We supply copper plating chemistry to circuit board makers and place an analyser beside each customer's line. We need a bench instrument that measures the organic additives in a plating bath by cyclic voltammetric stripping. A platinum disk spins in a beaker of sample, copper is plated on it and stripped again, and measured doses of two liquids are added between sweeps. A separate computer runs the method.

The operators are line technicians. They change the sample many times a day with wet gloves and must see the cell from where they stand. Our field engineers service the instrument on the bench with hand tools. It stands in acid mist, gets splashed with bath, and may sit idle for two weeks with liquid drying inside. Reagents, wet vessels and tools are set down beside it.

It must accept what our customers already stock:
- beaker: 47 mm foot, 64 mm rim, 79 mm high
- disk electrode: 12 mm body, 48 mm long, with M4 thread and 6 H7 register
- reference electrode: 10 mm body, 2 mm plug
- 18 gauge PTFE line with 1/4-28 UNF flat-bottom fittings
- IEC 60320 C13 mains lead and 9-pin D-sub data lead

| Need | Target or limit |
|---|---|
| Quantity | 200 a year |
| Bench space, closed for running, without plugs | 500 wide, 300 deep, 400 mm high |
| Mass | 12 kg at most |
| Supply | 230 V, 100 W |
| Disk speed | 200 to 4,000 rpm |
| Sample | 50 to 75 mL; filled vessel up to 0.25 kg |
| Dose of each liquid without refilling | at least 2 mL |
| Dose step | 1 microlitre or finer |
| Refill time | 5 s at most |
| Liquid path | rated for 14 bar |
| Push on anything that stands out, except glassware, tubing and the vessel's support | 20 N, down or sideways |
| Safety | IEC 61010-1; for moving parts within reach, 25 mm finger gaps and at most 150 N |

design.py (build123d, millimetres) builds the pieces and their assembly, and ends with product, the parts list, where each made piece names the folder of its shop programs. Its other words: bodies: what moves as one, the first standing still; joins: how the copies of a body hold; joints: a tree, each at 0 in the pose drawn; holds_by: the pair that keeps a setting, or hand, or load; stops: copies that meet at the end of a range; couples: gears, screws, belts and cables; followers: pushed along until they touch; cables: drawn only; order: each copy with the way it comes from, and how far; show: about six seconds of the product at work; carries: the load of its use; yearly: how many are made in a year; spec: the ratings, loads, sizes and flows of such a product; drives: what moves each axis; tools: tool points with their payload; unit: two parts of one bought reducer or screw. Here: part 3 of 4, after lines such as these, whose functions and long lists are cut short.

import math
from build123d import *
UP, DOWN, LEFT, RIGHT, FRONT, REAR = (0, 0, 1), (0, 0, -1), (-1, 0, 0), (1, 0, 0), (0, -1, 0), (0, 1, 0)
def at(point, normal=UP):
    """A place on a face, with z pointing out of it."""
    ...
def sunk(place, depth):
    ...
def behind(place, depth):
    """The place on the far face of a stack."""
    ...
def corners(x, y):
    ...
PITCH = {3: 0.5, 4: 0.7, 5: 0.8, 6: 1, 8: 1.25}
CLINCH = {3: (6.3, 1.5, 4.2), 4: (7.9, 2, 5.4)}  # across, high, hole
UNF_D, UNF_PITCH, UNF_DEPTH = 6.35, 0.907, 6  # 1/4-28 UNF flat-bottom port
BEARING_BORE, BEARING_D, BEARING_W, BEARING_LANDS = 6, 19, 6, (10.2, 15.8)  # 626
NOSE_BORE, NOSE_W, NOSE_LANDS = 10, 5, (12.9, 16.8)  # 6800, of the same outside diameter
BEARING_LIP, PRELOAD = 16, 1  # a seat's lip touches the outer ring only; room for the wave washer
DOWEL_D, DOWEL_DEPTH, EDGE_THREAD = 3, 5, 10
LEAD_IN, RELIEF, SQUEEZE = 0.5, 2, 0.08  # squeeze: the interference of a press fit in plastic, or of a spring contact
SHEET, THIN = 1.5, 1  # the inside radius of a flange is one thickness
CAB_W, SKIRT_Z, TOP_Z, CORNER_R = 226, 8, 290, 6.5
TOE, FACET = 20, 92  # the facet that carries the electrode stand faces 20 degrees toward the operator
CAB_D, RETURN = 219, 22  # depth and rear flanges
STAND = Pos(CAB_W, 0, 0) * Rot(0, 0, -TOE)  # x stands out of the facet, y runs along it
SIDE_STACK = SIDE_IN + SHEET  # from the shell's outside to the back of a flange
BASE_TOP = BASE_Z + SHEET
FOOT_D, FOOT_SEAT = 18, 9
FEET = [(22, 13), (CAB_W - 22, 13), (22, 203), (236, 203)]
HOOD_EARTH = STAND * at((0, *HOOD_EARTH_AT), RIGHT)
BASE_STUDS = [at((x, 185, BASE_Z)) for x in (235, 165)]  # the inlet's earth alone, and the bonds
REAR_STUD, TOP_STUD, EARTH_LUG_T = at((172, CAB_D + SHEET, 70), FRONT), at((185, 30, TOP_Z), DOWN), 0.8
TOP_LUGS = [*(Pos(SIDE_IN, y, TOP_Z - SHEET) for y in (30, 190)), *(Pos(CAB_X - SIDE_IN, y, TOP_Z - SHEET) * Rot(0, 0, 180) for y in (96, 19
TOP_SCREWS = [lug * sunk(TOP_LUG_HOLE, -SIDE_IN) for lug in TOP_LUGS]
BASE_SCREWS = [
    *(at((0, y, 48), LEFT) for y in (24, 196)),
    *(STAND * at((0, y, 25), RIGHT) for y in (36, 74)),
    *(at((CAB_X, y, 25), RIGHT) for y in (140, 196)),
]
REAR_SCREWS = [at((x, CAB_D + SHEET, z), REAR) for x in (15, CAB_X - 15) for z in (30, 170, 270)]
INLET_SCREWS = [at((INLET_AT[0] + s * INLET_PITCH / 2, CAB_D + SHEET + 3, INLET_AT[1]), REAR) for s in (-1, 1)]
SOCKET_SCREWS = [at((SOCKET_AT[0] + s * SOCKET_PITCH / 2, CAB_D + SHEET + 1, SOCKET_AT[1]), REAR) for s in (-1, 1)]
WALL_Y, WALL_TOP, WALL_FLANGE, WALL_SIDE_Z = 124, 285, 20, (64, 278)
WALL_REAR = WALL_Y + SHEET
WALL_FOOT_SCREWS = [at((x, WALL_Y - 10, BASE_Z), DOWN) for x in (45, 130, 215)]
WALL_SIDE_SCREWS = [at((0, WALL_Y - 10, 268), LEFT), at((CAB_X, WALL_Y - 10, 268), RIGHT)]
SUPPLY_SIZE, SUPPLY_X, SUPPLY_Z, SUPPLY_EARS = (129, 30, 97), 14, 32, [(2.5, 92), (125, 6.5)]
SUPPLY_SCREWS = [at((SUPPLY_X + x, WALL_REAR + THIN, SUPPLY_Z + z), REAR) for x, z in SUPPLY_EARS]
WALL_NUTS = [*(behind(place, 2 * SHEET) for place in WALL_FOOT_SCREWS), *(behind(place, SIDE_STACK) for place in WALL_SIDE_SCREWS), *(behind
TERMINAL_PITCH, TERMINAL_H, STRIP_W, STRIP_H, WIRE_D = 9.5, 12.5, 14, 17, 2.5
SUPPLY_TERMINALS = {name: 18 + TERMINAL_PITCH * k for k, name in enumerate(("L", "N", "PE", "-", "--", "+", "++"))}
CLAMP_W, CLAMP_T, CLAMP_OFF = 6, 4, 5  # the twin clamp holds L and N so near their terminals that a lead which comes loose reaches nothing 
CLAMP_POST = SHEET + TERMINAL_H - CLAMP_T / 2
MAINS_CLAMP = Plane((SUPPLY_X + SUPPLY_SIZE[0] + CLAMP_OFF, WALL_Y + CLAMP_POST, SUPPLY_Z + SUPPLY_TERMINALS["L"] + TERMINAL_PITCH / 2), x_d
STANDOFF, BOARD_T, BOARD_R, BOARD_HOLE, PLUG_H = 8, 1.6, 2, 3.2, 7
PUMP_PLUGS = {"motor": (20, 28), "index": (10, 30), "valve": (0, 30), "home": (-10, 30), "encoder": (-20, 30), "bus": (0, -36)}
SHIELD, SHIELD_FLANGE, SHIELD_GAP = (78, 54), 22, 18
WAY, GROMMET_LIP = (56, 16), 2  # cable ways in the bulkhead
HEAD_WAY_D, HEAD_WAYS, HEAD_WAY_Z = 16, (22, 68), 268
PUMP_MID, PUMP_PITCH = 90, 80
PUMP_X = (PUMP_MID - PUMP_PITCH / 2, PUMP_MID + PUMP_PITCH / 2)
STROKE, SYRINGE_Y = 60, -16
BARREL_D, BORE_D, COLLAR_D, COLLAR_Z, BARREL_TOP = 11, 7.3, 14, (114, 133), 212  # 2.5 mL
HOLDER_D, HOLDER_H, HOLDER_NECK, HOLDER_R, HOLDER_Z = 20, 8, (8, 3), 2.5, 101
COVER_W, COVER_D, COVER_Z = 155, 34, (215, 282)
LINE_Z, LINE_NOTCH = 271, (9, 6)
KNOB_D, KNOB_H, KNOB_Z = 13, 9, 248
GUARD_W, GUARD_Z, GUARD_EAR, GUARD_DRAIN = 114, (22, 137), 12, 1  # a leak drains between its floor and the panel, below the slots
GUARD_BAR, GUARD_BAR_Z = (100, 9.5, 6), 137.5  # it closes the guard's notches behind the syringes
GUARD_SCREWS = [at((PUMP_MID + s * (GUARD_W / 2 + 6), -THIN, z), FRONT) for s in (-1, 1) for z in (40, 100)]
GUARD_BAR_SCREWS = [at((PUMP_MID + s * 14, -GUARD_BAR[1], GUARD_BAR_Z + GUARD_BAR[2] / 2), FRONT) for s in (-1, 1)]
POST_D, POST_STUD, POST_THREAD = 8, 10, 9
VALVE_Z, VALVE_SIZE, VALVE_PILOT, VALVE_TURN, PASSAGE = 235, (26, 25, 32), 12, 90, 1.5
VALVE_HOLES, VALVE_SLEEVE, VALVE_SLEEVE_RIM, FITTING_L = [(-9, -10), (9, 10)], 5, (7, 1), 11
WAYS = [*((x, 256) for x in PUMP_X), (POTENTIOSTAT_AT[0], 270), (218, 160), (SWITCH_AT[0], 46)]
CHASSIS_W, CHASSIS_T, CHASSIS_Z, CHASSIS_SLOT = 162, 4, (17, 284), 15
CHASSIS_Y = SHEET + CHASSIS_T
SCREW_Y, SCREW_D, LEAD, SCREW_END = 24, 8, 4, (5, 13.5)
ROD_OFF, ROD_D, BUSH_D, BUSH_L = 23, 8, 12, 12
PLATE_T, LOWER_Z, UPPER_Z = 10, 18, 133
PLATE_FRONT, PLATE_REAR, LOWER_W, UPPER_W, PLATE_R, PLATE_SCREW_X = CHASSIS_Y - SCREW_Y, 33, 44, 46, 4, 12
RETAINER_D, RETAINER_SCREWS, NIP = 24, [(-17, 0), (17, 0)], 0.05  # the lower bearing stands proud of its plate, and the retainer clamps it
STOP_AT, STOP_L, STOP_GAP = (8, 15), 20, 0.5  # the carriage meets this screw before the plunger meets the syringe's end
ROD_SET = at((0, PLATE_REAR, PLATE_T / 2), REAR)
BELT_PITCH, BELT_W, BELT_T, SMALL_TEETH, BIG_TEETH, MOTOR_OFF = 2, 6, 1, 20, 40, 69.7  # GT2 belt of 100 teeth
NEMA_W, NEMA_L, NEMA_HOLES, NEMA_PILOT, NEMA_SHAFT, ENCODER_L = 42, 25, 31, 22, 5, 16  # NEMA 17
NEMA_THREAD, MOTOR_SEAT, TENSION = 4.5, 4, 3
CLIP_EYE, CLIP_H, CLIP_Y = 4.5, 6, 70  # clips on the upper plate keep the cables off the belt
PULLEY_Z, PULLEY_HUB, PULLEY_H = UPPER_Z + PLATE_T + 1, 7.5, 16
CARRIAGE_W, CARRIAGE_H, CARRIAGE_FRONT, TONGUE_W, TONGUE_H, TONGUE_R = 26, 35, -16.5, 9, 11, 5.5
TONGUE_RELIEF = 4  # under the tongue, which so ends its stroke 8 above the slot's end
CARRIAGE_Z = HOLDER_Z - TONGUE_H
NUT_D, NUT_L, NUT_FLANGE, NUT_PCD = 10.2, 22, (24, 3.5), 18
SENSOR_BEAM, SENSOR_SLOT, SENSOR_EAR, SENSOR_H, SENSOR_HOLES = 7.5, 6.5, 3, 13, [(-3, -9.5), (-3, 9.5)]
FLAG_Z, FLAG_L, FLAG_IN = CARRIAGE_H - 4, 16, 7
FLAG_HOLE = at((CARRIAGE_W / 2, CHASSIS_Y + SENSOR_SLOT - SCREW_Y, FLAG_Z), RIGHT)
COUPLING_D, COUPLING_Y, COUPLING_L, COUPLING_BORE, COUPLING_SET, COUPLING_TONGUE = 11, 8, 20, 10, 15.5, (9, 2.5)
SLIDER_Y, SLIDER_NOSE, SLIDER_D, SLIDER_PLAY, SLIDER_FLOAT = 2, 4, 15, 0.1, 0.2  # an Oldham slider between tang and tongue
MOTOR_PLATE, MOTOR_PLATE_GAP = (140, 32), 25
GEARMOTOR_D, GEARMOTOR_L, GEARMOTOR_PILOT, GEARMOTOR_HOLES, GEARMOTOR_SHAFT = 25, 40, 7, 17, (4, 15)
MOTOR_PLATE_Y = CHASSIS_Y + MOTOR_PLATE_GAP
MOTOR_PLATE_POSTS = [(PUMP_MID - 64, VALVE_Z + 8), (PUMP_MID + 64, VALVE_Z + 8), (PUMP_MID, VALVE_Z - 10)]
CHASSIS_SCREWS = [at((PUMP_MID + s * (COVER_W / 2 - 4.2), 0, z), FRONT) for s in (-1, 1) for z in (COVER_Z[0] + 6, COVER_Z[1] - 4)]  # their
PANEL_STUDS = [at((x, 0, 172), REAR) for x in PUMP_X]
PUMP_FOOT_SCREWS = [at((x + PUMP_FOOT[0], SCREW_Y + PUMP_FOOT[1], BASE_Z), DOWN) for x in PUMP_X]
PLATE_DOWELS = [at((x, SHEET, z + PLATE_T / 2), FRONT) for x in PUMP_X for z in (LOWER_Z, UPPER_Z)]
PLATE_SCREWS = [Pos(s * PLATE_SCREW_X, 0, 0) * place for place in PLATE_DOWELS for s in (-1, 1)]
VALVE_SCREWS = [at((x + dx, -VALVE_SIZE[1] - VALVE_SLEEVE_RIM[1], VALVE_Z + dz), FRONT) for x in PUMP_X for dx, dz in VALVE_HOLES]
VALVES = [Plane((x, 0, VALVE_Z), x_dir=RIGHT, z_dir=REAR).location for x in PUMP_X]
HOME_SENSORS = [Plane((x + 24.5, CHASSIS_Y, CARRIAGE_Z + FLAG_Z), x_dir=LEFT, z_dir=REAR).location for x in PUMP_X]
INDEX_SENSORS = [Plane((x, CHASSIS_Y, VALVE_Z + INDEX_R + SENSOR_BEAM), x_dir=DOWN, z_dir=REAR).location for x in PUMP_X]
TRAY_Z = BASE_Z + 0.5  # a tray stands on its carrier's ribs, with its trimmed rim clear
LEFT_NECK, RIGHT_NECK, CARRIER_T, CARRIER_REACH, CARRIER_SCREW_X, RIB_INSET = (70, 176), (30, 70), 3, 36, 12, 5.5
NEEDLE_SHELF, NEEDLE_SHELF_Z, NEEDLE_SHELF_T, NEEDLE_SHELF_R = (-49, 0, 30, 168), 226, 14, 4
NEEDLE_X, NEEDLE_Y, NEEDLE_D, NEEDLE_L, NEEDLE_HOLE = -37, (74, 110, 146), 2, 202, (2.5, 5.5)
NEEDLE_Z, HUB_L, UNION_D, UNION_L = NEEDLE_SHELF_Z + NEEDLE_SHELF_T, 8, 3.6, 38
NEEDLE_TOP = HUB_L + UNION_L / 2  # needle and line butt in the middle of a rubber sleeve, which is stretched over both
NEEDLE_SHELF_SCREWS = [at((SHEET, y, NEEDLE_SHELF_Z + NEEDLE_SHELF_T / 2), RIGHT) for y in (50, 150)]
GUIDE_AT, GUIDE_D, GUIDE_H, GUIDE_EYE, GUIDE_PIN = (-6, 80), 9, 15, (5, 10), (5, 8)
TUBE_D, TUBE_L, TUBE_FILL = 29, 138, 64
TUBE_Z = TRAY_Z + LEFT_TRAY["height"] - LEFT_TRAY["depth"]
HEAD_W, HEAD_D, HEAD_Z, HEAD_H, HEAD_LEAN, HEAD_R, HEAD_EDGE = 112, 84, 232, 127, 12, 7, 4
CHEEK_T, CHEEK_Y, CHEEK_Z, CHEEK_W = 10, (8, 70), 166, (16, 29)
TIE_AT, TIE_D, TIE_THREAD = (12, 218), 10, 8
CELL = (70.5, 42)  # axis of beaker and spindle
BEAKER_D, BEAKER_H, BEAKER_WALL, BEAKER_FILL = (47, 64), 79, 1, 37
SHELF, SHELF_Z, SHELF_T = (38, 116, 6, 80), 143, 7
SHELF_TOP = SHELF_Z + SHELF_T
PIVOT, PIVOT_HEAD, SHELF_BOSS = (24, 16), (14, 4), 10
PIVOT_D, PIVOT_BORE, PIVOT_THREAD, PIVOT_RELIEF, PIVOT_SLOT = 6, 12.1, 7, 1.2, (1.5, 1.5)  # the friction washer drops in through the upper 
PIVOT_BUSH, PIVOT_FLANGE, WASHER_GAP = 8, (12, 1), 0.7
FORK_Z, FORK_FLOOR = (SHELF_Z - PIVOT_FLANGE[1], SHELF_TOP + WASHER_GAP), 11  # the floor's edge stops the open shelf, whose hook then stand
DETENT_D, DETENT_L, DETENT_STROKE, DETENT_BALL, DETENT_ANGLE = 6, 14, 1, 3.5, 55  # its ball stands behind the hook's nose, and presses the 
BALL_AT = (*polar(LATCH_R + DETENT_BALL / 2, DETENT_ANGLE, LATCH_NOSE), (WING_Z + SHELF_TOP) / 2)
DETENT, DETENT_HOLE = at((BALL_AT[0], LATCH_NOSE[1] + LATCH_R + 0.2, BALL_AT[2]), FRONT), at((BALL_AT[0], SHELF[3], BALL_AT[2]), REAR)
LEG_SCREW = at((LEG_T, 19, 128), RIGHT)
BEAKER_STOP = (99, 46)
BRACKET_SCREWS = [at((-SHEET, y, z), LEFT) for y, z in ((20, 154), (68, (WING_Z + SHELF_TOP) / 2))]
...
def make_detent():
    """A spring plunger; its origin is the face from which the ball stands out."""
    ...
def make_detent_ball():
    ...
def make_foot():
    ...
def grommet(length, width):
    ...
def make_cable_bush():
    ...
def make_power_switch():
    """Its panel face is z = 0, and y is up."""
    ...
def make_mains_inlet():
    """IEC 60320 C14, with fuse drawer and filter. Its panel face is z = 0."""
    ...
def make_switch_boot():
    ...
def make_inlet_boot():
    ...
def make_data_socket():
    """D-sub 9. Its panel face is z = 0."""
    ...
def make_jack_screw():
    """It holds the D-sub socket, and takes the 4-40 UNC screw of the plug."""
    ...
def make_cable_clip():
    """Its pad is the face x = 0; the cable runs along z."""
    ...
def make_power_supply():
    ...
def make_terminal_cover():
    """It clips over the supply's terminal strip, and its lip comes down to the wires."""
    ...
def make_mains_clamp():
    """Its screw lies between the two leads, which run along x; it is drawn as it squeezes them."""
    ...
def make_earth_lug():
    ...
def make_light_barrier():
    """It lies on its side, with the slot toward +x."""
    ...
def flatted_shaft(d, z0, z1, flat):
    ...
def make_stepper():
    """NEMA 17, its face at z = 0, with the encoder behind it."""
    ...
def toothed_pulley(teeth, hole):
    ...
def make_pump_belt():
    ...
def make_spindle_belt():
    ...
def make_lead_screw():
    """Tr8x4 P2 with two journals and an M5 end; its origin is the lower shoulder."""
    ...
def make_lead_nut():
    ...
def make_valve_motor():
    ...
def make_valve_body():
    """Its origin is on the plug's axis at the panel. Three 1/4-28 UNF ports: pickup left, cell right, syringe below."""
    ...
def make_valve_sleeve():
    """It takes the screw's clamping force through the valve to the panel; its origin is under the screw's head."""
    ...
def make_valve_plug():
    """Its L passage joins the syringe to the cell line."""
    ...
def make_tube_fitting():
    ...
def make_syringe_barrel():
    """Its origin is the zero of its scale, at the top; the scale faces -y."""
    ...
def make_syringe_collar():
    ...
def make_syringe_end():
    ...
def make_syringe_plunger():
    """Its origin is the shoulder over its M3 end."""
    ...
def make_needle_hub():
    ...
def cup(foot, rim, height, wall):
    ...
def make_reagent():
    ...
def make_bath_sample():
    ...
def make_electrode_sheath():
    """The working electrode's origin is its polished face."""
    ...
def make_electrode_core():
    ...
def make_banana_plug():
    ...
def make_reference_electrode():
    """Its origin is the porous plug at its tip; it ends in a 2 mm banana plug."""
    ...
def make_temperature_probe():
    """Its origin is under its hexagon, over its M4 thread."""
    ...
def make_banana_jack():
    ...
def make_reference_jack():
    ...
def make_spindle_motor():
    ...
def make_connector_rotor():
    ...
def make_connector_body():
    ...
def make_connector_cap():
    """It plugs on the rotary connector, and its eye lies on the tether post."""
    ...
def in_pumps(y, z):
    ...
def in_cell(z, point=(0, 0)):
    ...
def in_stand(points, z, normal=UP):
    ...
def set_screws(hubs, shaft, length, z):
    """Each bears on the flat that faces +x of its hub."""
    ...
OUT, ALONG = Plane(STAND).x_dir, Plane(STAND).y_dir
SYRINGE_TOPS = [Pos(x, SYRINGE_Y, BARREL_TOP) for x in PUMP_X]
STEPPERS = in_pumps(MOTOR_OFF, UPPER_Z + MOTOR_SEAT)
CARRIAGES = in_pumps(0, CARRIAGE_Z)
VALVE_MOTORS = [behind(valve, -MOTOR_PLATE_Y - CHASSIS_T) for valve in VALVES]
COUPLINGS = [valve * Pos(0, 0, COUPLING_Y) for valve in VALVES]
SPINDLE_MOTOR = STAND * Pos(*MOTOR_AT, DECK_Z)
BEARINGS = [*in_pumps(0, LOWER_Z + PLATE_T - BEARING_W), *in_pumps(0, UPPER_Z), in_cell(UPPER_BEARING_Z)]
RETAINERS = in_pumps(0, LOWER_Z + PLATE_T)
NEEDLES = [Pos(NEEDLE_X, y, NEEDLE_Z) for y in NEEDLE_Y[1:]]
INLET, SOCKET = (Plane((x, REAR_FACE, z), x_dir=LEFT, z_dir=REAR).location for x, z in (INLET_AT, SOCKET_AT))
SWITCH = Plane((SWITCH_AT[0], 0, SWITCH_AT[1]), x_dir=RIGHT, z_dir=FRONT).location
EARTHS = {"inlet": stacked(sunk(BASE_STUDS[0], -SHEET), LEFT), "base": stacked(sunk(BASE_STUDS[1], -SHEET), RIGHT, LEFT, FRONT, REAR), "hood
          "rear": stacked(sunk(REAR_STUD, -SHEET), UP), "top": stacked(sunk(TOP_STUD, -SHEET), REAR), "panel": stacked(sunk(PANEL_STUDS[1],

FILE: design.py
CLIPS = [Pos(x + side * UPPER_W / 2, y, UPPER_Z + PLATE_T - CLIP_H) * Rot(0, 0, 90 - 90 * side) for x in PUMP_X for side, y in ((-1, SCREW_Y + MOTOR_OFF), (1, SCREW_Y + MOTOR_OFF), (1, CLIP_Y))]
BELT_ANGLE = math.degrees(math.atan2(MOTOR_AT[1] - CELL[1], MOTOR_AT[0] - CELL[0])) - 90

if __name__ == "__main__":
    button3, button4, cap3, cap4 = ({n: make(size, n) for n in lengths} for make, size, lengths in (
        (button_screw, 3, (6, 8, 10, 16)), (button_screw, 4, (6, 8, 10, 12)), (cap_screw, 3, (6, 8, 10, 12, 35)), (cap_screw, 4, (12, 16))))
    nut3, nut4, clinch3, clinch4, stud4, dowel = nut(3), lock_nut(4), clinch_nut(3), clinch_nut(4), ring(0, 4, 12), pin(DOWEL_D, 8)
    top_lug, jack_screw, clip = make_top_lug(), make_jack_screw(), make_cable_clip()
    foot, wall_grommet, head_grommet, lug, barrier = make_foot(), grommet(*WAY), grommet(HEAD_WAY_D, HEAD_WAY_D), make_earth_lug(), make_light_barrier()
    pump_board, standoff, shield_post = make_pump_board(), ring(3, CLINCH[3][2], STANDOFF), spacer(3, SHIELD_GAP, 6)
    lower_plate, upper_plate, carriage, holder, coupling, cheek = make_lower_plate(), make_upper_plate(), make_carriage(), make_plunger_holder(), make_valve_coupling(), make_cheek()
    lead_screw, lead_nut, rod, bush, flag = make_lead_screw(), make_lead_nut(), pin(ROD_D, UPPER_Z + PLATE_T - LOWER_Z), ring(ROD_D + 0.04, BUSH_D, BUSH_L), ring(1.8, DOWEL_D + SQUEEZE, FLAG_L)
    outer_ring, inner_ring, wave_washer = bearing_outer(BEARING_W, BEARING_LANDS), bearing_inner(BEARING_BORE, BEARING_W, BEARING_LANDS), ring(15, BEARING_D - 0.4, PRELOAD)
    retainer, nut5, stop_screw, slider, valve_sleeve = make_bearing_retainer(), lock_nut(5), set_screw(STOP_L), make_valve_slider(), make_valve_sleeve()
    stepper, stepper_shaft, belt = make_stepper(), flatted_shaft(NEMA_SHAFT, -NEMA_L - 10, 23, 18), make_pump_belt()
    small_pulley, big_pulley, set4, set5 = toothed_pulley(SMALL_TEETH, NEMA_SHAFT), toothed_pulley(BIG_TEETH, BEARING_BORE), set_screw(4), set_screw(5)
    valve_motor, valve_shaft, motor_post = make_valve_motor(), flatted_shaft(GEARMOTOR_SHAFT[0], -10, GEARMOTOR_SHAFT[1], 10), spacer(3, MOTOR_PLATE_GAP)
    valve_body, valve_plug, fitting, flat3, flat4 = make_valve_body(), make_valve_plug(), make_tube_fitting(), flat_screw(3, 10), flat_screw(4, 12)
    barrel, collar, syringe_end, plunger = make_syringe_barrel(), make_syringe_collar(), make_syringe_end(), make_syringe_plunger()
    needle, hub, union, deck_post = ring(1, NEEDLE_D, NEEDLE_L + NEEDLE_TOP, -NEEDLE_L), make_needle_hub(), ring(NEEDLE_D - SQUEEZE, UNION_D, UNION_L, HUB_L), spacer(4, DECK_GAP, 7)
    assembly = Compound(children=[
        Pos(0, 0, 0) * make_cabinet_shell(),  # Cabinet shell-1
        Pos(0, 0, 0) * make_cabinet_top(),  # Cabinet top-1
        *[place * top_lug for place in TOP_LUGS],  # Top lug
        *[behind(place, SIDE_STACK) * clinch3 for place in TOP_SCREWS],  # Top nut
        *[place * button3[6] for place in TOP_SCREWS],  # Top screw
        Pos(0, 0, 0) * make_base(),  # Base-1
        Pos(0, 0, 0) * make_bulkhead(),  # Bulkhead-1
        Pos(0, 0, 0) * make_rear_panel(),  # Rear panel-1
        *[place * clinch3 for place in SHELL_NUTS],  # Shell nut
        *[behind(place, SIDE_STACK) * clinch3 for place in BASE_SCREWS],  # Base nut
        *[place * clinch3 for place in WALL_NUTS],  # Bulkhead nut
        *[place * clinch4 for place in [*on_top(FEET, BASE_TOP), *(behind(p, CARRIER_T + SHEET) for p in CARRIER_SCREWS)]],  # Floor nut
        *[place * button3[6] for place in REAR_SCREWS],  # Rear screw
        *[place * button3[6] for place in BASE_SCREWS + WALL_SIDE_SCREWS],  # Hood screw
        *[place * button3[6] for place in WALL_FOOT_SCREWS],  # Bulkhead screw
        *[place * foot for place in on_top(FEET, 0)],  # Foot
        *[place * button4[10] for place in underneath(FEET, FOOT_SEAT)],  # Foot screw
        Pos(0, 0, 0) * make_left_carrier(),  # Left carrier-1
        STAND * make_right_carrier(),  # Right carrier-1
        *[place * button4[8] for place in CARRIER_SCREWS],  # Carrier screw
        Pos(0, 0, TRAY_Z) * make_left_tray(),  # Left tray-1
        STAND * Pos(0, 0, TRAY_Z) * make_right_tray(),  # Right tray-1
        Pos(0, 0, NEEDLE_SHELF_Z) * make_needle_shelf(),  # Needle shelf-1
        *[place * cap4[12] for place in NEEDLE_SHELF_SCREWS],  # Needle shelf screw
        Pos(*GUIDE_AT, NEEDLE_Z) * make_line_guide(),  # Line guide-1
        *[place * needle for place in NEEDLES],  # Needle
        *[place * hub for place in NEEDLES],  # Needle hub
        *[place * union for place in NEEDLES],  # Needle sleeve
        Pos(NEEDLE_X, NEEDLE_Y[1], TUBE_Z) * cup(TUBE_D, TUBE_D, TUBE_L, 1),  # Reagent tube-1
        Pos(NEEDLE_X, NEEDLE_Y[1], TUBE_Z) * make_reagent(),  # Reagent-1

        SWITCH * make_power_switch(),  # Power switch-1
        SWITCH * make_switch_boot(),  # Switch boot-1
        INLET * make_mains_inlet(),  # Mains inlet-1
        INLET * make_inlet_boot(),  # Inlet boot-1
        SOCKET * make_data_socket(),  # Data socket-1
        *[place * button3[10] for place in INLET_SCREWS],  # Inlet screw
        *[place * jack_screw for place in SOCKET_SCREWS],  # Socket screw
        *[behind(place, place.position.Y - CAB_D) * nut3 for place in INLET_SCREWS + SOCKET_SCREWS],  # Rear nut
        Pos(SUPPLY_X, WALL_REAR, SUPPLY_Z) * make_power_supply(),  # Power supply-1
        Pos(SUPPLY_X, WALL_REAR, SUPPLY_Z) * make_terminal_cover(),  # Terminal cover-1
        sunk(MAINS_CLAMP, CLAMP_POST) * ring(3, CLINCH[3][2], CLAMP_POST),  # Clamp standoff-1
        MAINS_CLAMP * make_mains_clamp(),  # Mains clamp-1
        sunk(MAINS_CLAMP, -CLAMP_T) * button3[10],  # Clamp screw-1
        *[place * button3[6] for place in SUPPLY_SCREWS],  # Supply screw
        *[place * stud4 for place in BASE_STUDS],  # Earth stud
        *[place * stud4 for place in (REAR_STUD, TOP_STUD)],  # Cover stud
        HOOD_EARTH * button4[10],  # Earth screw-1
        *[place * lug for stack in EARTHS.values() for place in stack],  # Earth lug
        *[sunk(stack[-1], -EARTH_LUG_T) * nut4 for stack in EARTHS.values()],  # Earth nut
        *[Plane((x, WALL_Y, z), x_dir=RIGHT, z_dir=REAR).location * wall_grommet for x, z in WAYS],  # Bulkhead grommet
        *[place * head_grommet for place in HEAD_GROMMETS],  # Head grommet
        *[sunk(place, STANDOFF) * standoff for place in BOARD_SEATS + SHIELD_SEATS],  # Standoff
        *[place * pump_board for place in PUMP_BOARDS],  # Pump board
        CONTROLLER_PLACE * make_controller_board(),  # Controller board-1
        POTENTIOSTAT_PLACE * make_potentiostat_board(),  # Potentiostat board-1
        *[sunk(place, -BOARD_T) * button3[6] for place in BOARD_SEATS],  # Board screw
        *[sunk(place, -BOARD_T) * shield_post for place in SHIELD_SEATS],  # Shield post
        sunk(POTENTIOSTAT_PLACE, -BOARD_T - SHIELD_GAP) * make_shield(),  # Shield-1
        *[sunk(place, -BOARD_T - SHIELD_GAP - THIN) * button3[6] for place in SHIELD_SEATS],  # Shield screw

        Pos(0, 0, 0) * make_pump_chassis(),  # Pump chassis-1
        Pos(0, 0, 0) * make_pump_panel(),  # Pump panel-1
        *[place * stud4 for place in PANEL_STUDS],  # Panel stud
        *[place * button4[10] for place in PUMP_FOOT_SCREWS],  # Pump foot screw
        sunk(PANEL_STUDS[0], -CHASSIS_Y) * nut4,  # Panel nut-1
        *[place * cap3[6] for place in CHASSIS_SCREWS],  # Chassis screw
        *[place * lower_plate for place in in_pumps(0, LOWER_Z)],  # Lower plate
        *[place * upper_plate for place in in_pumps(0, UPPER_Z)],  # Upper plate
        *[sunk(place, CHASSIS_T + DOWEL_DEPTH) * dowel for place in PLATE_DOWELS],  # Plate dowel
        *[sunk(place, 0.1) * flat4 for place in PLATE_SCREWS],  # Plate screw
        *[place * rod for place in in_pumps(ROD_OFF, LOWER_Z)],  # Guide rod
        *[place * sunk(ROD_SET, PLATE_REAR - ROD_OFF - ROD_D / 2 - 5) * set5 for place in in_pumps(0, LOWER_Z)],  # Rod screw
        *[place * outer_ring for place in BEARINGS],  # Outer ring
        *[place * inner_ring for place in BEARINGS],  # Inner ring
        *[sunk(BEARINGS[k], -BEARING_W) * wave_washer for k in (2, 3, 4)],  # Preload washer
        *[place * retainer for place in RETAINERS],  # Bearing retainer

        *[place * Pos(*p, SHEET) * button3[8] for place in RETAINERS for p in RETAINER_SCREWS],  # Retainer screw
        *[behind(place, BEARING_W) * nut5 for place in RETAINERS],  # Bearing nut
        *[place * Pos(*STOP_AT, CARRIAGE_H + STOP_GAP + STOP_L) * stop_screw for place in CARRIAGES],  # Stop screw
        *[place * Pos(*STOP_AT, PLATE_T) * nut3 for place in in_pumps(0, UPPER_Z)],  # Stop nut
        *[place * lead_screw for place in in_pumps(0, LOWER_Z + PLATE_T)],  # Lead screw
        *[place * carriage for place in CARRIAGES],  # Carriage
        *[place * Pos(0, ROD_OFF, z) * bush for place in CARRIAGES for z in (0, CARRIAGE_H - BUSH_L)],  # Bush
        *[place * Pos(0, 0, CARRIAGE_H) * lead_nut for place in CARRIAGES],  # Lead nut
        *[place * Pos(s * NUT_PCD / 2, 0, CARRIAGE_H + NUT_FLANGE[1]) * cap3[10] for place in CARRIAGES for s in (-1, 1)],  # Nut screw
        *[place * sunk(FLAG_HOLE, FLAG_IN) * flag for place in CARRIAGES],  # Home flag
        *[place * stepper for place in STEPPERS],  # Stepper
        *[place * stepper_shaft for place in STEPPERS],  # Stepper shaft
        *[place * Pos(*p, PLATE_T - MOTOR_SEAT) * button3[10] for place in STEPPERS for p in corners(NEMA_HOLES / 2, NEMA_HOLES / 2)],  # Stepper screw
        *[place * small_pulley for place in in_pumps(MOTOR_OFF, PULLEY_Z)],  # Small pulley
        *[place * big_pulley for place in in_pumps(0, PULLEY_Z)],  # Big pulley
        *[place * set5 for place in set_screws(in_pumps(MOTOR_OFF, PULLEY_Z), NEMA_SHAFT, 5, PULLEY_HUB / 2)],  # Small pulley screw
        *[place * set5 for place in set_screws(in_pumps(0, PULLEY_Z), BEARING_BORE, 5, PULLEY_HUB / 2)],  # Big pulley screw
        *[place * belt for place in in_pumps(0, PULLEY_Z + PULLEY_HUB + 0.75)],  # Pump belt
        *[place * clip for place in CLIPS],  # Cable clip
        *[place * barrier for place in [*HOME_SENSORS, *INDEX_SENSORS, STAND * SPEED_SENSOR]],  # Light barrier
        *[place * cap3[6] for place in sensor_screws([*HOME_SENSORS, *INDEX_SENSORS])],  # Pump sensor screw
        Pos(0, 0, 0) * make_valve_motor_plate(),  # Valve motor plate-1
        *[at((x, CHASSIS_Y, z), REAR) * motor_post for x, z in MOTOR_PLATE_POSTS],  # Motor plate post
        *[at((x, SHEET + 0.1, z), FRONT) * flat3 for x, z in MOTOR_PLATE_POSTS],  # Post screw
        *[at((x, MOTOR_PLATE_Y + CHASSIS_T, z), REAR) * cap3[10] for x, z in MOTOR_PLATE_POSTS],  # Motor plate screw
        *[place * valve_motor for place in VALVE_MOTORS],  # Valve motor
        *[place * valve_shaft for place in VALVE_MOTORS],  # Valve motor shaft
        *[place * Pos(0, s * GEARMOTOR_HOLES / 2, CHASSIS_T) * button3[8] for place in VALVE_MOTORS for s in (-1, 1)],  # Valve motor screw
        *[place * coupling for place in COUPLINGS],  # Valve coupling
        *[place * set4 for place in set_screws(COUPLINGS, GEARMOTOR_SHAFT[0], 4, COUPLING_SET)],  # Coupling screw
        *[sunk(valve, -SLIDER_Y) * slider for valve in VALVES],  # Valve slider
        *[Pos(x, 0, VALVE_Z) * valve_body for x in PUMP_X],  # Valve body
        *[Pos(x, 0, VALVE_Z) * valve_plug for x in PUMP_X],  # Valve plug
        *[place * valve_sleeve for place in VALVE_SCREWS],  # Valve sleeve
        *[place * cap3[35] for place in VALVE_SCREWS],  # Valve screw
        *[at((x + s * VALVE_SIZE[0] / 2, SYRINGE_Y, VALVE_Z), (s, 0, 0)) * fitting for x in PUMP_X for s in (-1, 1)],  # Tube fitting
        *[place * barrel for place in SYRINGE_TOPS],  # Syringe barrel
        *[place * syringe_end for place in SYRINGE_TOPS],  # Syringe end
        *[Pos(x, SYRINGE_Y, COLLAR_Z[0]) * collar for x in PUMP_X],  # Syringe collar
        *[Pos(x, SYRINGE_Y, HOLDER_Z + HOLDER_H + HOLDER_NECK[1]) * plunger for x in PUMP_X],  # Syringe plunger
        *[Pos(x, SYRINGE_Y, HOLDER_Z) * holder for x in PUMP_X],  # Plunger holder
        *[at((x, SYRINGE_Y, CARRIAGE_Z + TONGUE_RELIEF), DOWN) * cap3[12] for x in PUMP_X],  # Holder screw
        at((PUMP_MID, 0, KNOB_Z), FRONT) * make_cover_post(),  # Cover post-1
        at((PUMP_MID, CHASSIS_Y, KNOB_Z), REAR) * cap4[12],  # Cover post screw-1
        Pos(PUMP_MID, 0, COVER_Z[0]) * make_valve_cover(),  # Valve cover-1
        at((PUMP_MID, -COVER_D, KNOB_Z), FRONT) * make_cover_knob(),  # Cover knob-1
        Pos(PUMP_MID, 0, GUARD_BAR_Z) * make_guard_bar(),  # Guard bar-1
        *[place * button3[16] for place in GUARD_BAR_SCREWS],  # Guard bar screw
        Pos(PUMP_MID, 0, GUARD_Z[0]) * make_plunger_guard(),  # Plunger guard-1
        *[place * button3[8] for place in GUARD_SCREWS],  # Guard screw

        STAND * Pos(0, CHEEK_Y[0] + CHEEK_T, HEAD_PLATE_Z) * Rot(90, 0, 0) * cheek,  # Front cheek-1
        STAND * Pos(0, CHEEK_Y[1] + CHEEK_T, HEAD_PLATE_Z) * Rot(90, 0, 0) * cheek,  # Rear cheek-1
        STAND * at((TIE_AT[0], CHEEK_Y[0] + CHEEK_T, TIE_AT[1]), REAR) * make_tie_bar(),  # Tie bar-1
        *[STAND * at((TIE_AT[0], y, TIE_AT[1]), way) * button3[16] for y, way in ((CHEEK_Y[0], FRONT), (CHEEK_Y[1] + CHEEK_T, REAR))],  # Tie screw
        *[place * button4[10] for place in CHEEK_SCREWS],  # Cheek screw
        STAND * make_shelf_bracket(),  # Shelf bracket-1
        *[STAND * place * button4[10] for place in BRACKET_SCREWS],  # Bracket screw
        STAND * LEG_SCREW * button3[10],  # Leg screw-1
        STAND * Pos(0, 0, SHELF_Z) * make_beaker_shelf(),  # Beaker shelf-1
        STAND * Pos(*PIVOT, SHELF_Z) * make_pivot_bush(),  # Pivot bush-1
        STAND * Pos(*PIVOT, FORK_Z[0]) * make_pivot_screw(),  # Pivot screw-1
        STAND * Pos(*PIVOT, SHELF_TOP) * ring(6.4, 12, WASHER_GAP),  # Friction washer-1
        STAND * DETENT * make_detent(),  # Detent-1
        STAND * Pos(*BALL_AT) * make_detent_ball(),  # Detent ball-1
        STAND * Pos(*BEAKER_STOP, SHELF_TOP) * button4[6],  # Beaker stop-1
        in_cell(SHELF_TOP) * cup(*BEAKER_D, BEAKER_H, BEAKER_WALL),  # Beaker-1
        in_cell(SHELF_TOP) * make_bath_sample(),  # Bath sample-1
        STAND * Pos(0, 0, HEAD_PLATE_Z) * make_head_plate(),  # Head plate-1
        *[place * cap4[16] for place in in_stand(HEAD_PLATE_SCREWS, HEAD_PLATE_TOP)],  # Head plate screw
        STAND * Pos(0, 0, HEAD_Z) * make_head_cover(),  # Head cover-1
        *[STAND * place * button3[8] for place in HEAD_SCREWS],  # Head cover screw
        in_cell(HEAD_PLATE_Z) * make_electrode_holder(),  # Electrode holder-1
        *[in_cell(HEAD_PLATE_TOP, p) * button3[16] for p in CELL_LID_SCREWS],  # Electrode holder screw
        in_cell(JACK_Z - 1, REFERENCE_AT) * o_ring(ELECTRODE_D, O_RING_CORD),  # Electrode seal-1
        in_cell(JACK_Z - 1, COUNTER_AT) * o_ring(COUNTER_NECK[0], O_RING_CORD),  # Counter seal-1
        in_cell(TIP_Z, REFERENCE_AT) * make_reference_electrode(),  # Reference electrode-1
        in_cell(COUNTER_Z, COUNTER_AT) * make_counter_electrode(),  # Counter electrode-1
        in_cell(JACK_Z, COUNTER_AT) * make_banana_plug(),  # Banana plug-1
        in_cell(HEAD_PLATE_Z, COUNTER_AT) * make_banana_jack(),  # Banana jack-1
        in_cell(HEAD_PLATE_Z, REFERENCE_AT) * make_reference_jack(),  # Reference jack-1
        in_cell(HEAD_PLATE_TOP, PROBE_AT) * make_temperature_probe(),  # Temperature probe-1
        *[place * deck_post for place in in_stand(DECK_POSTS, HEAD_PLATE_TOP)],  # Deck post
        STAND * Pos(0, 0, DECK_Z) * make_motor_deck(),  # Motor deck-1
        *[place * button4[12] for place in in_stand(DECK_POSTS, DECK_TOP)],  # Deck screw
        STAND * Pos(*DECK_WAY, DECK_Z) * make_cable_bush(),  # Cable bush-1
        in_cell(SLEEVE_Z) * make_spindle_sleeve(),  # Spindle sleeve-1
        in_cell(DECK_TOP) * make_bearing_cap(),  # Bearing cap-1
        *[in_cell(DECK_TOP + BEARING_CAP_T, p) * button3[16] for p in SLEEVE_SCREWS],  # Sleeve screw
        in_cell(SHAFT_Z) * make_spindle_shaft(),  # Spindle shaft-1
        in_cell(LOWER_BEARING_Z) * bearing_outer(NOSE_W, NOSE_LANDS),  # Nose outer ring-1
        in_cell(LOWER_BEARING_Z) * bearing_inner(NOSE_BORE, NOSE_W, NOSE_LANDS),  # Nose inner ring-1
        in_cell(SLINGER_Z) * make_slinger(),  # Slinger-1
        in_cell(TIP_Z) * make_electrode_sheath(),  # Electrode sheath-1
        in_cell(TIP_Z) * make_electrode_core(),  # Electrode core-1
        in_cell(TIP_Z) * ring(0, DISK_D, DISK_T),  # Platinum disk-1
        in_cell(SPINDLE_PULLEY_Z) * make_spindle_pulley(),  # Spindle pulley-1
        SPINDLE_MOTOR * make_spindle_motor(),  # Spindle motor-1
        SPINDLE_MOTOR * flatted_shaft(MOTOR_SHAFT[0], 4 - MOTOR_L, MOTOR_SHAFT[1], 13),  # Spindle motor shaft-1
        *[SPINDLE_MOTOR * Pos(*p, DECK_T) * button3[10] for p in MOTOR_SCREWS],  # Spindle motor screw
        sunk(SPINDLE_MOTOR, DECK_Z - MOTOR_PULLEY_Z) * make_motor_pulley(),  # Motor pulley-1
        *[place * set5 for place in set_screws([in_cell(z) for z in SPINDLE_SET_Z], BEARING_BORE, 5, 0)],  # Spindle set screw
        set_screws([SPINDLE_MOTOR], MOTOR_SHAFT[0], 5, MOTOR_SET_Z - DECK_Z)[0] * set5,  # Motor set screw-1
        in_cell(CORD_Z) * Rot(0, 0, BELT_ANGLE) * make_spindle_belt(),  # Spindle belt-1
        *[place * cap3[8] for place in sensor_screws([STAND * SPEED_SENSOR])],  # Speed sensor screw
        in_cell(SPINDLE_PULLEY_TOP) * make_connector_rotor(),  # Connector rotor-1
        in_cell(SPINDLE_PULLEY_TOP) * make_connector_body(),  # Connector body-1
        in_cell(SPINDLE_PULLEY_TOP) * make_connector_cap(),  # Connector cap-1
        in_cell(DECK_TOP, TETHER_AT) * spacer(3, TETHER_L, 6),  # Tether post-1
        in_cell(DECK_TOP + TETHER_L + 2, TETHER_AT) * button3[8],  # Tether screw-1
    ])


# ==== The product

BEIGE, PALE, BLACK = "#bdb9a2 paint", "#b4ae90 plastic", "black anodised"


def made(name, material, finish, **more):
    return {name: {"folder": name.lower().replace(" ", "_"), "material": material, "finish": finish, **more}}


def standard(size, *names, **more):
    return {name: {"bought": size, **({"finish": "stainless steel"} if size.startswith("ISO") else {}), **more} for name in names}


def bought(name, what, material, finish, grams, *threads, **more):
    return {name: {"bought": what, "material": material, "finish": finish, "grams": grams, **({"threads": list(threads)} if threads else {}), **more}}


def thread(male, d, start, end):
    return {"male": male, "d": d, "pitch": PITCH.get(d, UNF_PITCH), "from": list(start), "to": list(end)}


def tapped(points, d, z, depth):
    return [thread(False, d, (*p, z), (*p, z - depth)) for p in points]


def post_threads(size, length, stud=0):
    return *tapped([(0, 0)], size, length, 10), thread(bool(stud), size, (0, 0, 0), (0, 0, -stud if stud else 10))


def copies(name, *numbers):
    return [f"{name}-{k}" for k in numbers]


def all_of(name, count):
    return copies(name, *range(1, count + 1))


def xyz(v):
    return [round(c, 3) for c in v]


def put(names, way=None, travel=30, **more):
    return {"put": [names] if isinstance(names, str) else names, **({"from": xyz(way), "travel": travel} if way else {}), **more}


def screwed(name, places, travel=25, first=1):
    """A step for each way that these fasteners come from."""
    ways = {}
    for k, place in enumerate(places, first):
        ways.setdefault(tuple(xyz(Plane(place).z_dir)), []).append(f"{name}-{k}")
    return [put(names, way, travel) for way, names in ways.items()]


def group(name, *steps):
    return {"group": name, "steps": list(steps)}


def cable(d, finish, *points):
    """Straight legs between the points, joined by bends of 3.3 diameters' radius."""
    points = [Vector(p) for p in points]
    through = [(points[0], (points[1] - points[0]).normalized())]
    for a, b, c in zip(points, points[1:], points[2:]):
        into, out = (b - a).normalized(), (c - b).normalized()
        cut = 3.3 * d * math.tan(math.radians(into.get_angle(out)) / 2)
        through += [(b - into * cut, into), (b + out * cut, out)]
    through.append((points[-1], through[-1][1]))
    return {"d": d, "finish": finish, "through": [["frame", xyz(p), xyz(way)] for p, way in through]}


def looped(line, *points):
    """The line goes on in free loops through these points, each with its heading."""
    return {**line, "through": line["through"] + [["frame", xyz(p), xyz(Vector(way).normalized())] for p, way in points]}


def plug(board, place, out=0):
    return (board * Pos(*place, BOARD_T + PLUG_H + out)).position


def pump_cables(x, board):
    motor_y, motor_z, way_z = SCREW_Y + MOTOR_OFF, UPPER_Z + MOTOR_SEAT - NEMA_L, WAYS[0][1]
    valve_y, eye = MOTOR_PLATE_Y + CHASSIS_T + GEARMOTOR_L, UPPER_W / 2 + CLIP_EYE
    routes = {
        "motor": [(x - eye, motor_y, motor_z + 9), (x - eye, motor_y, 190), (x - 20, 102, 225), (x - 20, 102, way_z)],
        "encoder": [(x + 20, motor_y, motor_z - 8), (x + 31, motor_y, motor_z - 8), (x + 31, motor_y, 117), (x + eye, motor_y, 131), (x + eye, motor_y, 190), (x + 20, 102, 225), (x + 20, 102, way_z)],
        "home": [(x + eye, CHASSIS_Y + SENSOR_H, CARRIAGE_Z + FLAG_Z), (x + eye, CLIP_Y, CARRIAGE_Z + FLAG_Z), (x + eye, CLIP_Y, 175), (x + 10, 102, 220), (x + 10, 102, way_z)],
        "index": [(x, CHASSIS_Y + SENSOR_H, way_z + 1), (x, 45, way_z + 1), (x - 10, 90, way_z)],
    }

    def to_board(d, finish, name, route, side=0):
        place = Vector(PUMP_PLUGS[name]) - Vector(side, 2 * side)
        over, end = (plug(board, (place.X, place.Y), out) for out in (20, 0))
        return cable(d, finish, *route, (route[-1][0], over.Y, way_z), over, end)

    return [*(to_board(3, "grey rubber", name, route) for name, route in routes.items()),
            *(to_board(2, finish, "valve", [(x + 4 * side, valve_y, VALVE_Z), (x + side, 102, VALVE_Z), (x + side, 102, way_z)], side) for side, finish in ((-1.1, "red rubber"), (1.1, "blue rubber")))]


def from_head(d, finish, route, y, z, board, place, way_z):
    """From the head through its grommet and the bulkhead to a board."""
    end = plug(board, place, 26)
    inside = [on_stand(14, y, z), on_stand(-14, y, z)]
    if way_z < HEAD_WAY_Z - 20:
        inside += [(end.X, inside[-1].Y + 14, z - 40), (end.X, inside[-1].Y + 14, way_z)]
    else:
        inside += [(end.X, 75, way_z)]
    return cable(d, finish, *(on_stand(*p) for p in route), *inside, (end.X, end.Y, way_z), end, plug(board, place))


def link(d, a, place_a, b, place_b, out):
    return cable(d, "grey rubber", plug(a, place_a), plug(a, place_a, out), plug(b, place_b, out), plug(b, place_b))


def supply_terminal(name, out=0):
    return SUPPLY_X + SUPPLY_SIZE[0] - 4 + out, WALL_REAR + TERMINAL_H, SUPPLY_Z + SUPPLY_TERMINALS[name]


def lug_end(stud, k=0, out=0):
    return (EARTHS[stud][k] * Pos(13 + out, 0, 2)).position


def earth(*points):
    return cable(WIRE_D, "green rubber", *points)


def dosing_line(x, k):
    """It lies close round the cabinet's corner, where the head cover's slot passes it."""
    z, y, off, tip = LINE_Z + 1.2 * (1 - 2 * k), -6.5, LINE_D / 2 + 0.2, on_cell(DOSING_AT[k])
    start, corner = x + VALVE_SIZE[0] / 2 + FITTING_L, on_stand(off, -off * math.tan(math.radians(45 - TOE / 2)), z)
    return cable(LINE_D, "white plastic", (start, SYRINGE_Y, VALVE_Z), (start + 7, SYRINGE_Y, VALVE_Z), (start + 7, y, z), (CAB_W - 45, y, z), (CAB_W - 15, -off, z), corner,
                 on_stand(off, 11, z), on_stand(36, 11, z - 8), on_stand(*tip, 259), on_stand(*tip, DOSING_Z))


def pickup_line(x, k):
    z, y, side = LINE_Z + 1.2 * (2 * k - 1), -6.5 + 3 * k, GUIDE_AT[0] + 1.1 * (2 * k - 1)
    start, eye = x - VALVE_SIZE[0] / 2 - FITTING_L, NEEDLE_Z + GUIDE_EYE[1]
    return cable(LINE_D, "white plastic", (start, SYRINGE_Y, VALVE_Z), (start - 7, SYRINGE_Y, VALVE_Z), (start - 7, y, z), (side, y, z), (side, GUIDE_AT[1] - 22, eye), (side, GUIDE_AT[1] + 6, eye))


def pump_steps(k):
    one = lambda name: f"{name}-{k}"
    two = lambda name: copies(name, 2 * k - 1, 2 * k)
    return [
        group(f"carriage {k}", put(one("Carriage")), put(two("Bush")[:1], DOWN), put(two("Bush")[1:], UP), put(one("Home flag"), RIGHT), put(one("Lead nut"), UP), put(two("Nut screw"), UP),
              put(one("Lead screw"), UP, 140)),
        group(f"upper plate {k}", put(one("Upper plate")), put(two("Plate dowel")[1:], FRONT), put(one("Preload washer"), DOWN), put([f"Outer ring-{k + 2}", f"Inner ring-{k + 2}"], DOWN),
              put([one("Stepper"), one("Stepper shaft")], DOWN), put(copies("Stepper screw", *range(4 * k - 3, 4 * k + 1)), UP),
              put(one("Stop screw"), UP), put(one("Stop nut"), UP, 10), put(f"Cable clip-{3 * k - 2}", LEFT, 10), put(copies("Cable clip", 3 * k - 1, 3 * k), RIGHT, 10)),
        group(f"pump {k}", put(one("Lower plate")), put(two("Plate dowel")[:1], FRONT), put([one("Outer ring"), one("Inner ring")], UP), put(one("Bearing retainer"), UP), put(two("Retainer screw"), UP),
              put(one("Guide rod"), UP), put(one("Rod screw"), REAR, 12), put(f"@carriage {k}", UP, 130), put(one("Bearing nut"), DOWN, 15), put(f"@upper plate {k}", UP, 40),
              put([one("Big pulley"), one("Small pulley")], UP), put([one("Big pulley screw"), one("Small pulley screw")], RIGHT, 12), put(one("Pump belt"), in_place="wound")),
    ]


def earth_steps(stud):
    """Its lugs one by one, then the lock nut."""
    lugs = [name for name, stack in EARTHS.items() for _ in stack]
    names = [*(f"Earth lug-{k}" for k, name in enumerate(lugs, 1) if name == stud), f"Earth nut-{list(EARTHS).index(stud) + 1}"]
    return [put(name, Plane(EARTHS[stud][0]).z_dir, 15) for name in names]


def syringe_steps(k):
    one = lambda name: f"{name}-{k}"
    return [
        group(f"syringe {k}", put([one(name) for name in ("Syringe barrel", "Syringe end", "Syringe collar", "Syringe plunger")]), put(one("Plunger holder"), DOWN, 15)),
        group(f"valve {k}", put([one("Valve body"), one("Valve plug"), *copies("Valve sleeve", 2 * k - 1, 2 * k)]), put(f"Tube fitting-{2 * k - 1}", LEFT, 15), put(f"Tube fitting-{2 * k}", RIGHT, 15), put(f"@syringe {k}", DOWN, 15)),
        put(f"@valve {k}", FRONT, 40),
    ]


SIDES = ((1, "left"), (2, "right"))
SYRINGE = "gas-tight glass syringe 2.5 mL, 60 mm stroke, 1.4 MPa, 1/4-28 UNF"
VALVE = "three-way PTFE plug valve, L passage, 1.4 MPa, 1/4-28 UNF ports, with steel mounting sleeves"
LEAD_SET = "lead screw Tr8x4 P2, PTFE coated, with machined ends and anti-backlash nut"
STEPPER = "stepper motor NEMA 17 x 25, 1.8 deg, 1 A, 0.13 N m, 3 mH, 24 V drive, with 200-line encoder"
TIP = "rotating disk electrode tip 12 x 48, M4: 4 mm platinum disk, hot-pressed in PCTFE and polished"
SPRING_PLUNGER = "spring plunger M6 x 14 with thread lock, acetal ball 3.5, stroke 1, 11 to 18 N"
GEARMOTOR = "geared stepper motor 25 mm, 30:1, 0.2 N m, 0.3 A, 24 V drive"
DC_MOTOR = "brushed DC motor 24 V 15 W, 30 x 42, 5,000 rpm"
CONNECTOR = "rotary connector, one liquid-metal contact, 10 A"
NEEDLE = "pickup needle 2 x 200, with hub"
SUPPLY = "enclosed power supply 230 V to 24 V 100 W, 129 x 97 x 30, with clip-on terminal cover"
SPINDLE_AXIS, SHELF_AXIS = xyz(on_stand(*CELL, LOWER_BEARING_Z)), xyz(on_stand(*PIVOT, SHELF_Z))
SHELF_ASIDE = {name: xyz(OUT * 200) for name in ("Beaker shelf-1", "Beaker stop-1", "Pivot bush-1")}
BALL_OUT = DETENT.position.Y - BALL_AT[1] + DETENT_BALL / 2
TALL_LOOP, SMALL_LOOP = ([((NEEDLE_X, y, NEEDLE_Z + z), DOWN) for z in (HUB_L + UNION_L, NEEDLE_TOP)] for y in NEEDLE_Y[1:])

product = {
    "name": "Plating bath analyzer",
    "yearly": 200,
    "pieces": {
        **made("Cabinet shell", "steel DC01", BEIGE), **made("Cabinet top", "steel DC01", BEIGE), **made("Top lug", "steel DC01", BEIGE), **made("Base", "steel DC01", "zinc steel"),
        **made("Bulkhead", "steel DC01", "zinc steel"), **made("Rear panel", "steel DC01", BEIGE), **made("Shield", "steel DC01", "zinc steel"),
        **made("Left carrier", "steel DC01", BEIGE), **made("Right carrier", "steel DC01", BEIGE), **made("Left tray", "PP", PALE), **made("Right tray", "PP", PALE),
        **made("Needle shelf", "PVC", PALE), **made("Line guide", "PVC", "white plastic"),
        **made("Pump board", "FR4", "green plastic"), **made("Controller board", "FR4", "green plastic"), **made("Potentiostat board", "FR4", "green plastic"),
        **made("Pump panel", "steel DC01", BEIGE), **made("Valve cover", "steel DC01", BEIGE),
        **made("Plunger guard", "steel DC01", BEIGE), **made("Guard bar", "PVC", PALE),
        **made("Cover post", "aluminium 6061-T6", "aluminium", threads=[thread(True, 4, (0, 0, COVER_D - THIN + RELIEF), (0, 0, COVER_D - THIN + POST_STUD))]),
        **made("Cover knob", "acetal (POM)", "#cfccb8 plastic", threads=tapped([(0, 0)], 4, KNOB_H, KNOB_H)),
        **made("Pump chassis", "aluminium 6061-T6", BLACK), **made("Lower plate", "aluminium 6061-T6", BLACK),
        **made("Upper plate", "aluminium 6061-T6", BLACK), **made("Carriage", "aluminium 6061-T6", BLACK), **made("Bearing retainer", "steel DC01", "zinc steel"),
        **made("Plunger holder", "aluminium 6061-T6", BLACK), **made("Valve coupling", "aluminium 6061-T6", BLACK), **made("Valve slider", "acetal (POM)", "white plastic"),
        **made("Valve motor plate", "aluminium 6061-T6", "aluminium"),
        "Front cheek": {"folder": "cheek", "material": "aluminium 6061-T6", "finish": BEIGE}, "Rear cheek": {"folder": "cheek", "material": "aluminium 6061-T6", "finish": "#33261f paint"},
        **made("Tie bar", "aluminium 6061-T6", BLACK),
        **made("Shelf bracket", "aluminium 6061-T6", BEIGE), **made("Beaker shelf", "aluminium 6061-T6", "#b4ae90 paint"),
        **made("Pivot screw", "stainless steel 303", "stainless steel", threads=[thread(True, 4, (0, 0, -PIVOT_RELIEF), (0, 0, -PIVOT_THREAD))]),  # it goes in with thread locker
        **made("Head cover", "ABS", "#bdb9a2 plastic"), **made("Head plate", "aluminium 6061-T6", "aluminium"), **made("Motor deck", "aluminium 6061-T6", "aluminium"),
        **made("Electrode holder", "PVC", "light grey plastic"),
        **made("Spindle sleeve", "acetal (POM)", "black plastic"), **made("Bearing cap", "acetal (POM)", "black plastic"),
        **made("Spindle shaft", "stainless steel 316", "stainless steel", threads=[thread(True, 4, (0, 0, 0), (0, 0, SHAFT_THREAD - RELIEF))]),
        **made("Spindle pulley", "brass C360", "brass"), **made("Motor pulley", "aluminium 6061-T6", "aluminium"), **made("Slinger", "PTFE", "white plastic"),
        **made("Counter electrode", "copper", "copper"),

        **standard("ISO7380 M3x6", "Rear screw", "Hood screw", "Top screw", "Bulkhead screw", "Supply screw", "Board screw", "Shield screw"),
        **standard("ISO7380 M3x8", "Valve motor screw", "Tether screw", "Head cover screw", "Retainer screw", "Guard screw"), **standard("ISO7380 M3x10", "Inlet screw", "Stepper screw", "Spindle motor screw", "Leg screw", "Clamp screw"),
        **standard("ISO7380 M3x16", "Electrode holder screw", "Sleeve screw", "Guard bar screw"), **standard("ISO7380 M3x16", "Tie screw", finish="blackened steel"),
        **standard("ISO7380 M4x8", "Carrier screw"), **standard("ISO7380 M4x6", "Beaker stop", finish="blackened steel"), **standard("ISO7380 M4x10", "Earth screw", finish="blackened steel"),
        **standard("ISO7380 M4x10", "Foot screw", "Pump foot screw", "Cheek screw", "Bracket screw"), **standard("ISO7380 M4x12", "Deck screw"),
        **standard("ISO4762 M3x6", "Chassis screw", "Pump sensor screw"), **standard("ISO4762 M3x8", "Speed sensor screw"), **standard("ISO4762 M3x10", "Nut screw", "Motor plate screw"),
        **standard("ISO4762 M3x12", "Holder screw", finish="blackened steel"), **standard("ISO4762 M3x35", "Valve screw"),
        **standard("ISO4762 M4x12", "Needle shelf screw", "Cover post screw"), **standard("ISO4762 M4x16", "Head plate screw"),
        **standard("ISO10642 M3x10", "Post screw"), **standard("ISO10642 M4x12", "Plate screw"), **standard("ISO4026 M3x4", "Coupling screw"), **standard("ISO4026 M3x20", "Stop screw"),
        **standard("ISO4026 M3x5", "Small pulley screw", "Big pulley screw", "Spindle set screw", "Motor set screw", "Rod screw"),  # all set screws go in with thread locker, which no join names
        **standard("ISO4032 M3", "Rear nut", "Stop nut"), **standard("ISO10511 M4", "Earth nut", "Panel nut"), **standard("ISO7040 M5", "Bearing nut"),
        **standard("CLINCH M3", "Shell nut", "Base nut", "Top nut", "Bulkhead nut"), **standard("CLINCH M4", "Floor nut"), **standard("STANDOFF M3x8", "Standoff"),
        **standard("STANDOFF M3x12", "Clamp standoff"),
        **standard("STUD M4x12", "Panel stud", "Cover stud", finish=BEIGE), **standard("STUD M4x12", "Earth stud"), **standard("ISO2338 3x8", "Plate dowel"),
        **standard("BEARING 626", "Outer ring", "Inner ring", material="stainless steel 420"), **standard("BEARING 6800", "Nose outer ring", "Nose inner ring", material="stainless steel 420"),
        **standard("ORING 10x1.5", "Electrode seal", material="rubber FKM"), **standard("ORING 8x1.5", "Counter seal", material="rubber FKM"),

        **bought("Detent", SPRING_PLUNGER, "stainless steel 303", "stainless steel", 2, thread(True, DETENT_D, (0, 0, 0), (0, 0, -DETENT_L))), **bought("Detent ball", SPRING_PLUNGER, "acetal (POM)", "white plastic", 0.03),
        **bought("Friction washer", "wave spring washer 6.4 x 12, free height 1.6, 50 N at 0.7", "stainless spring steel 301", "stainless steel", 0.2),
        **bought("Pivot bush", "flanged plain bearing 6 x 8 x 8, flange 12 x 1", "acetal (POM)", "white plastic", 0.3),
        **bought("Home flag", "spring pin ISO 8752, 3 x 16", "stainless spring steel 301", "stainless steel", 0.6),
        **bought("Cable clip", "self-adhesive clip for 3 mm cable", "PA6", "black plastic", 0.3),
        **bought("Socket screw", "D-sub jack screw 4-40 UNC, with M3 stud", "brass C360", "chrome", 1, thread(True, 3, (0, 0, 0), (0, 0, -6))),
        **bought("Foot", "screw-on rubber foot 18 x 14 with steel washer, for M4", "rubber NBR", "black rubber", 4),
        **bought("Bulkhead grommet", "oval grommet 56 x 16", "rubber CR", "black rubber", 2), **bought("Head grommet", "grommet 16", "rubber CR", "black rubber", 1),
        **bought("Cable bush", "ribbed push-in cable bush 8 x 5", "PA6", "black plastic", 0.3),
        **bought("Power switch", "snap-in rocker switch, two poles, 250 V 6 A", "PA6 V0", "black plastic", 8),
        **bought("Mains inlet", "mains inlet IEC 60320 C14, 250 V 4 A, with two fuses T2A and filter", "PA6 V0", "black plastic", 45),
        **bought("Switch boot", "insulating boot for a rocker switch 19 x 22", "PVC", "black plastic", 2.5), **bought("Inlet boot", "insulating boot for a fused mains inlet", "PVC", "black plastic", 5),
        **bought("Data socket", "D-sub 9 socket", "mild steel S235", "zinc steel", 7),

        **bought("Power supply", SUPPLY, "aluminium 5052-H32", "aluminium", 340), **bought("Terminal cover", SUPPLY, "PC V0", "clear", 1.5),
        **bought("Mains clamp", "twin wire clamp for two 2.5 mm leads, with M3 centre hole", "PA6 V0", "white plastic", 0.3),
        **bought("Earth lug", "ring terminal M4", "copper", "tin", 0.5),
        **bought("Shield post", "hexagon spacer M3 x 18, male and female", "brass C360", "brass", 4, *post_threads(3, SHIELD_GAP, 6)),
        **bought("Motor plate post", "hexagon spacer M3 x 25, female", "brass C360", "brass", 4, *post_threads(3, MOTOR_PLATE_GAP)),
        **bought("Deck post", "hexagon spacer M4 x 50, male and female", "stainless steel 303", "stainless steel", 16, *post_threads(4, DECK_GAP, 7)),
        **bought("Tether post", "hexagon spacer M3 x 45, male and female", "PA6", "white plastic", 2, *post_threads(3, TETHER_L, 6)),
        **bought("Guide rod", "hardened and ground shaft 8 h6 x 125", "stainless steel 420", "stainless steel", 49),
        **bought("Bush", "oiled bronze bush 8 x 12 x 12", "sintered bronze", "bronze", 5),
        **bought("Preload washer", "wave washer for bearing 626, 15 x 18.6, free height 1.8, fitted 1", "spring steel", "blackened steel", 0.3),
        **bought("Lead screw", LEAD_SET, "stainless steel 303", "blackened steel", 45, thread(True, 5, (0, 0, -SCREW_END[0]), (0, 0, -SCREW_END[1]))), **bought("Lead nut", LEAD_SET, "acetal (POM)", "black plastic", 4),
        **bought("Stepper", STEPPER, "mild steel S235", "black paint", 180, *tapped(corners(NEMA_HOLES / 2, NEMA_HOLES / 2), 3, 0, NEMA_THREAD)), **bought("Stepper shaft", STEPPER, "steel C45", "steel", 9),
        **bought("Small pulley", "toothed pulley GT2, 20 teeth, bore 5", "aluminium 6061-T6", "aluminium", 6, thread(False, 3, (8, 0, PULLEY_HUB / 2), (NEMA_SHAFT / 2, 0, PULLEY_HUB / 2))),
        **bought("Big pulley", "toothed pulley GT2, 40 teeth, bore 6", "aluminium 6061-T6", "aluminium", 15, thread(False, 3, (8, 0, PULLEY_HUB / 2), (BEARING_BORE / 2, 0, PULLEY_HUB / 2))),
        **bought("Pump belt", "toothed belt GT2, 200 x 6", "rubber CR", "black rubber", 2),
        **bought("Light barrier", "slotted optical switch 5 V, 5 mm slot", "PC", "black plastic", 3),
        **bought("Valve motor", GEARMOTOR, "mild steel S235", "zinc steel", 76, *tapped([(0, s * GEARMOTOR_HOLES / 2) for s in (-1, 1)], 3, 0, 6)),
        **bought("Valve motor shaft", GEARMOTOR, "stainless steel 420", "stainless steel", 2),
        **bought("Valve body", VALVE, "PTFE", "white plastic", 38, *(thread(False, UNF_D, (s * VALVE_SIZE[0] / 2, SYRINGE_Y, 0), (s * (VALVE_SIZE[0] / 2 - UNF_DEPTH), SYRINGE_Y, 0)) for s in (-1, 1)),
                 thread(False, UNF_D, (0, SYRINGE_Y, -VALVE_SIZE[2] / 2), (0, SYRINGE_Y, UNF_DEPTH - VALVE_SIZE[2] / 2))),
        **bought("Valve plug", VALVE, "PTFE", "white plastic", 4),  # its stem and tang are of stainless steel
        **bought("Valve sleeve", VALVE, "stainless steel 316", "stainless steel", 2.5),
        **bought("Tube fitting", "flanged tube fitting 1/4-28 UNF for 18 gauge line", "PP", "white plastic", 1, thread(True, UNF_D, (0, 0, 2), (0, 0, -UNF_DEPTH))),
        **bought("Syringe barrel", SYRINGE, "glass", "clear", 11), **bought("Syringe collar", SYRINGE, "stainless steel 316", "chrome", 10),
        **bought("Syringe end", SYRINGE, "PTFE", "white plastic", 2, thread(True, UNF_D, (0, 0, 7), (0, 0, 7 + UNF_DEPTH))),
        **bought("Syringe plunger", SYRINGE, "stainless steel 316", "#dcdad0 plastic", 12, thread(True, 3, (0, 0, 0), (0, 0, -5))),  # a PTFE tip on a steel rod
        **bought("Needle", NEEDLE, "stainless steel 316", "stainless steel", 4), **bought("Needle hub", NEEDLE, "PP", "black plastic", 0.2),
        **bought("Needle sleeve", "union sleeve for 2 mm line, FKM tube 1.6 x 3.4 x 38", "rubber FKM", "black rubber", 0.5),  # drawn as it is stretched; it grips with about 13 N
        **bought("Reagent tube", "flat-bottomed tube 29 x 138", "glass", "clear", 28), **bought("Reagent", "plating additive, 36 mL", "water", "#e09a18 plastic", 36, prop=True),
        **bought("Beaker", "tapered beaker 150 mL", "HDPE", "clear", 14, prop=True), **bought("Bath sample", "copper plating bath, 60 mL", "water", "#0a3cb4 plastic", 70, prop=True),
        **bought("Electrode sheath", TIP, "PTFE", "white plastic", 7), **bought("Platinum disk", TIP, "platinum", "chrome", 0.54),
        **bought("Electrode core", TIP, "stainless steel 316", "stainless steel", 16, *tapped([(0, 0)], 4, TIP_L - REGISTER - 0.5, CORE_THREAD)),
        **bought("Reference electrode", "double-junction silver chloride reference electrode, 10 mm body, sprung 2 mm plug", "glass", "#8fa094 plastic", 12),
        **bought("Temperature probe", "screw-in NTC temperature probe 10k, M4, 3 x 68 in PTFE", "stainless steel 316", "white plastic", 4, thread(True, 4, (0, 0, 0), (0, 0, -HEAD_PLATE_T))),  # only its stem is sheathed
        **bought("Banana jack", "insulated screw-in banana jack 4 mm, M8", "PA6", "red plastic", 3, thread(True, JACK_THREAD, (0, 0, 0), (0, 0, HEAD_PLATE_T))),  # its contact is of brass
        **bought("Reference jack", "insulated screw-in banana jack 2 mm, M8", "PA6", "blue plastic", 2, thread(True, JACK_THREAD, (0, 0, 0), (0, 0, HEAD_PLATE_T))),  # its contact is of brass
        **bought("Banana plug", "gilt banana plug 4 mm with lantern spring, 4.4 free, M3 stud", "brass C360", "gold", 1.8, thread(True, 3, (0, 0, 0), (0, 0, -BANANA_STUD))),
        **bought("Spindle motor", DC_MOTOR, "mild steel S235", "black paint", 120, *tapped(MOTOR_SCREWS, 3, 0, 6)), **bought("Spindle motor shaft", DC_MOTOR, "steel C45", "steel", 5),
        **bought("Spindle belt", "round belt 2 x 140", "TPU", "orange rubber", 0.6),  # stretched by 8 %
        **bought("Connector rotor", CONNECTOR, "brass C360", "chrome", 4), **bought("Connector body", CONNECTOR, "aluminium 6061-T6", "aluminium", 3),
        **bought("Connector cap", "contact cap with eye for the rotary connector", "PA6", "black plastic", 2),
    },
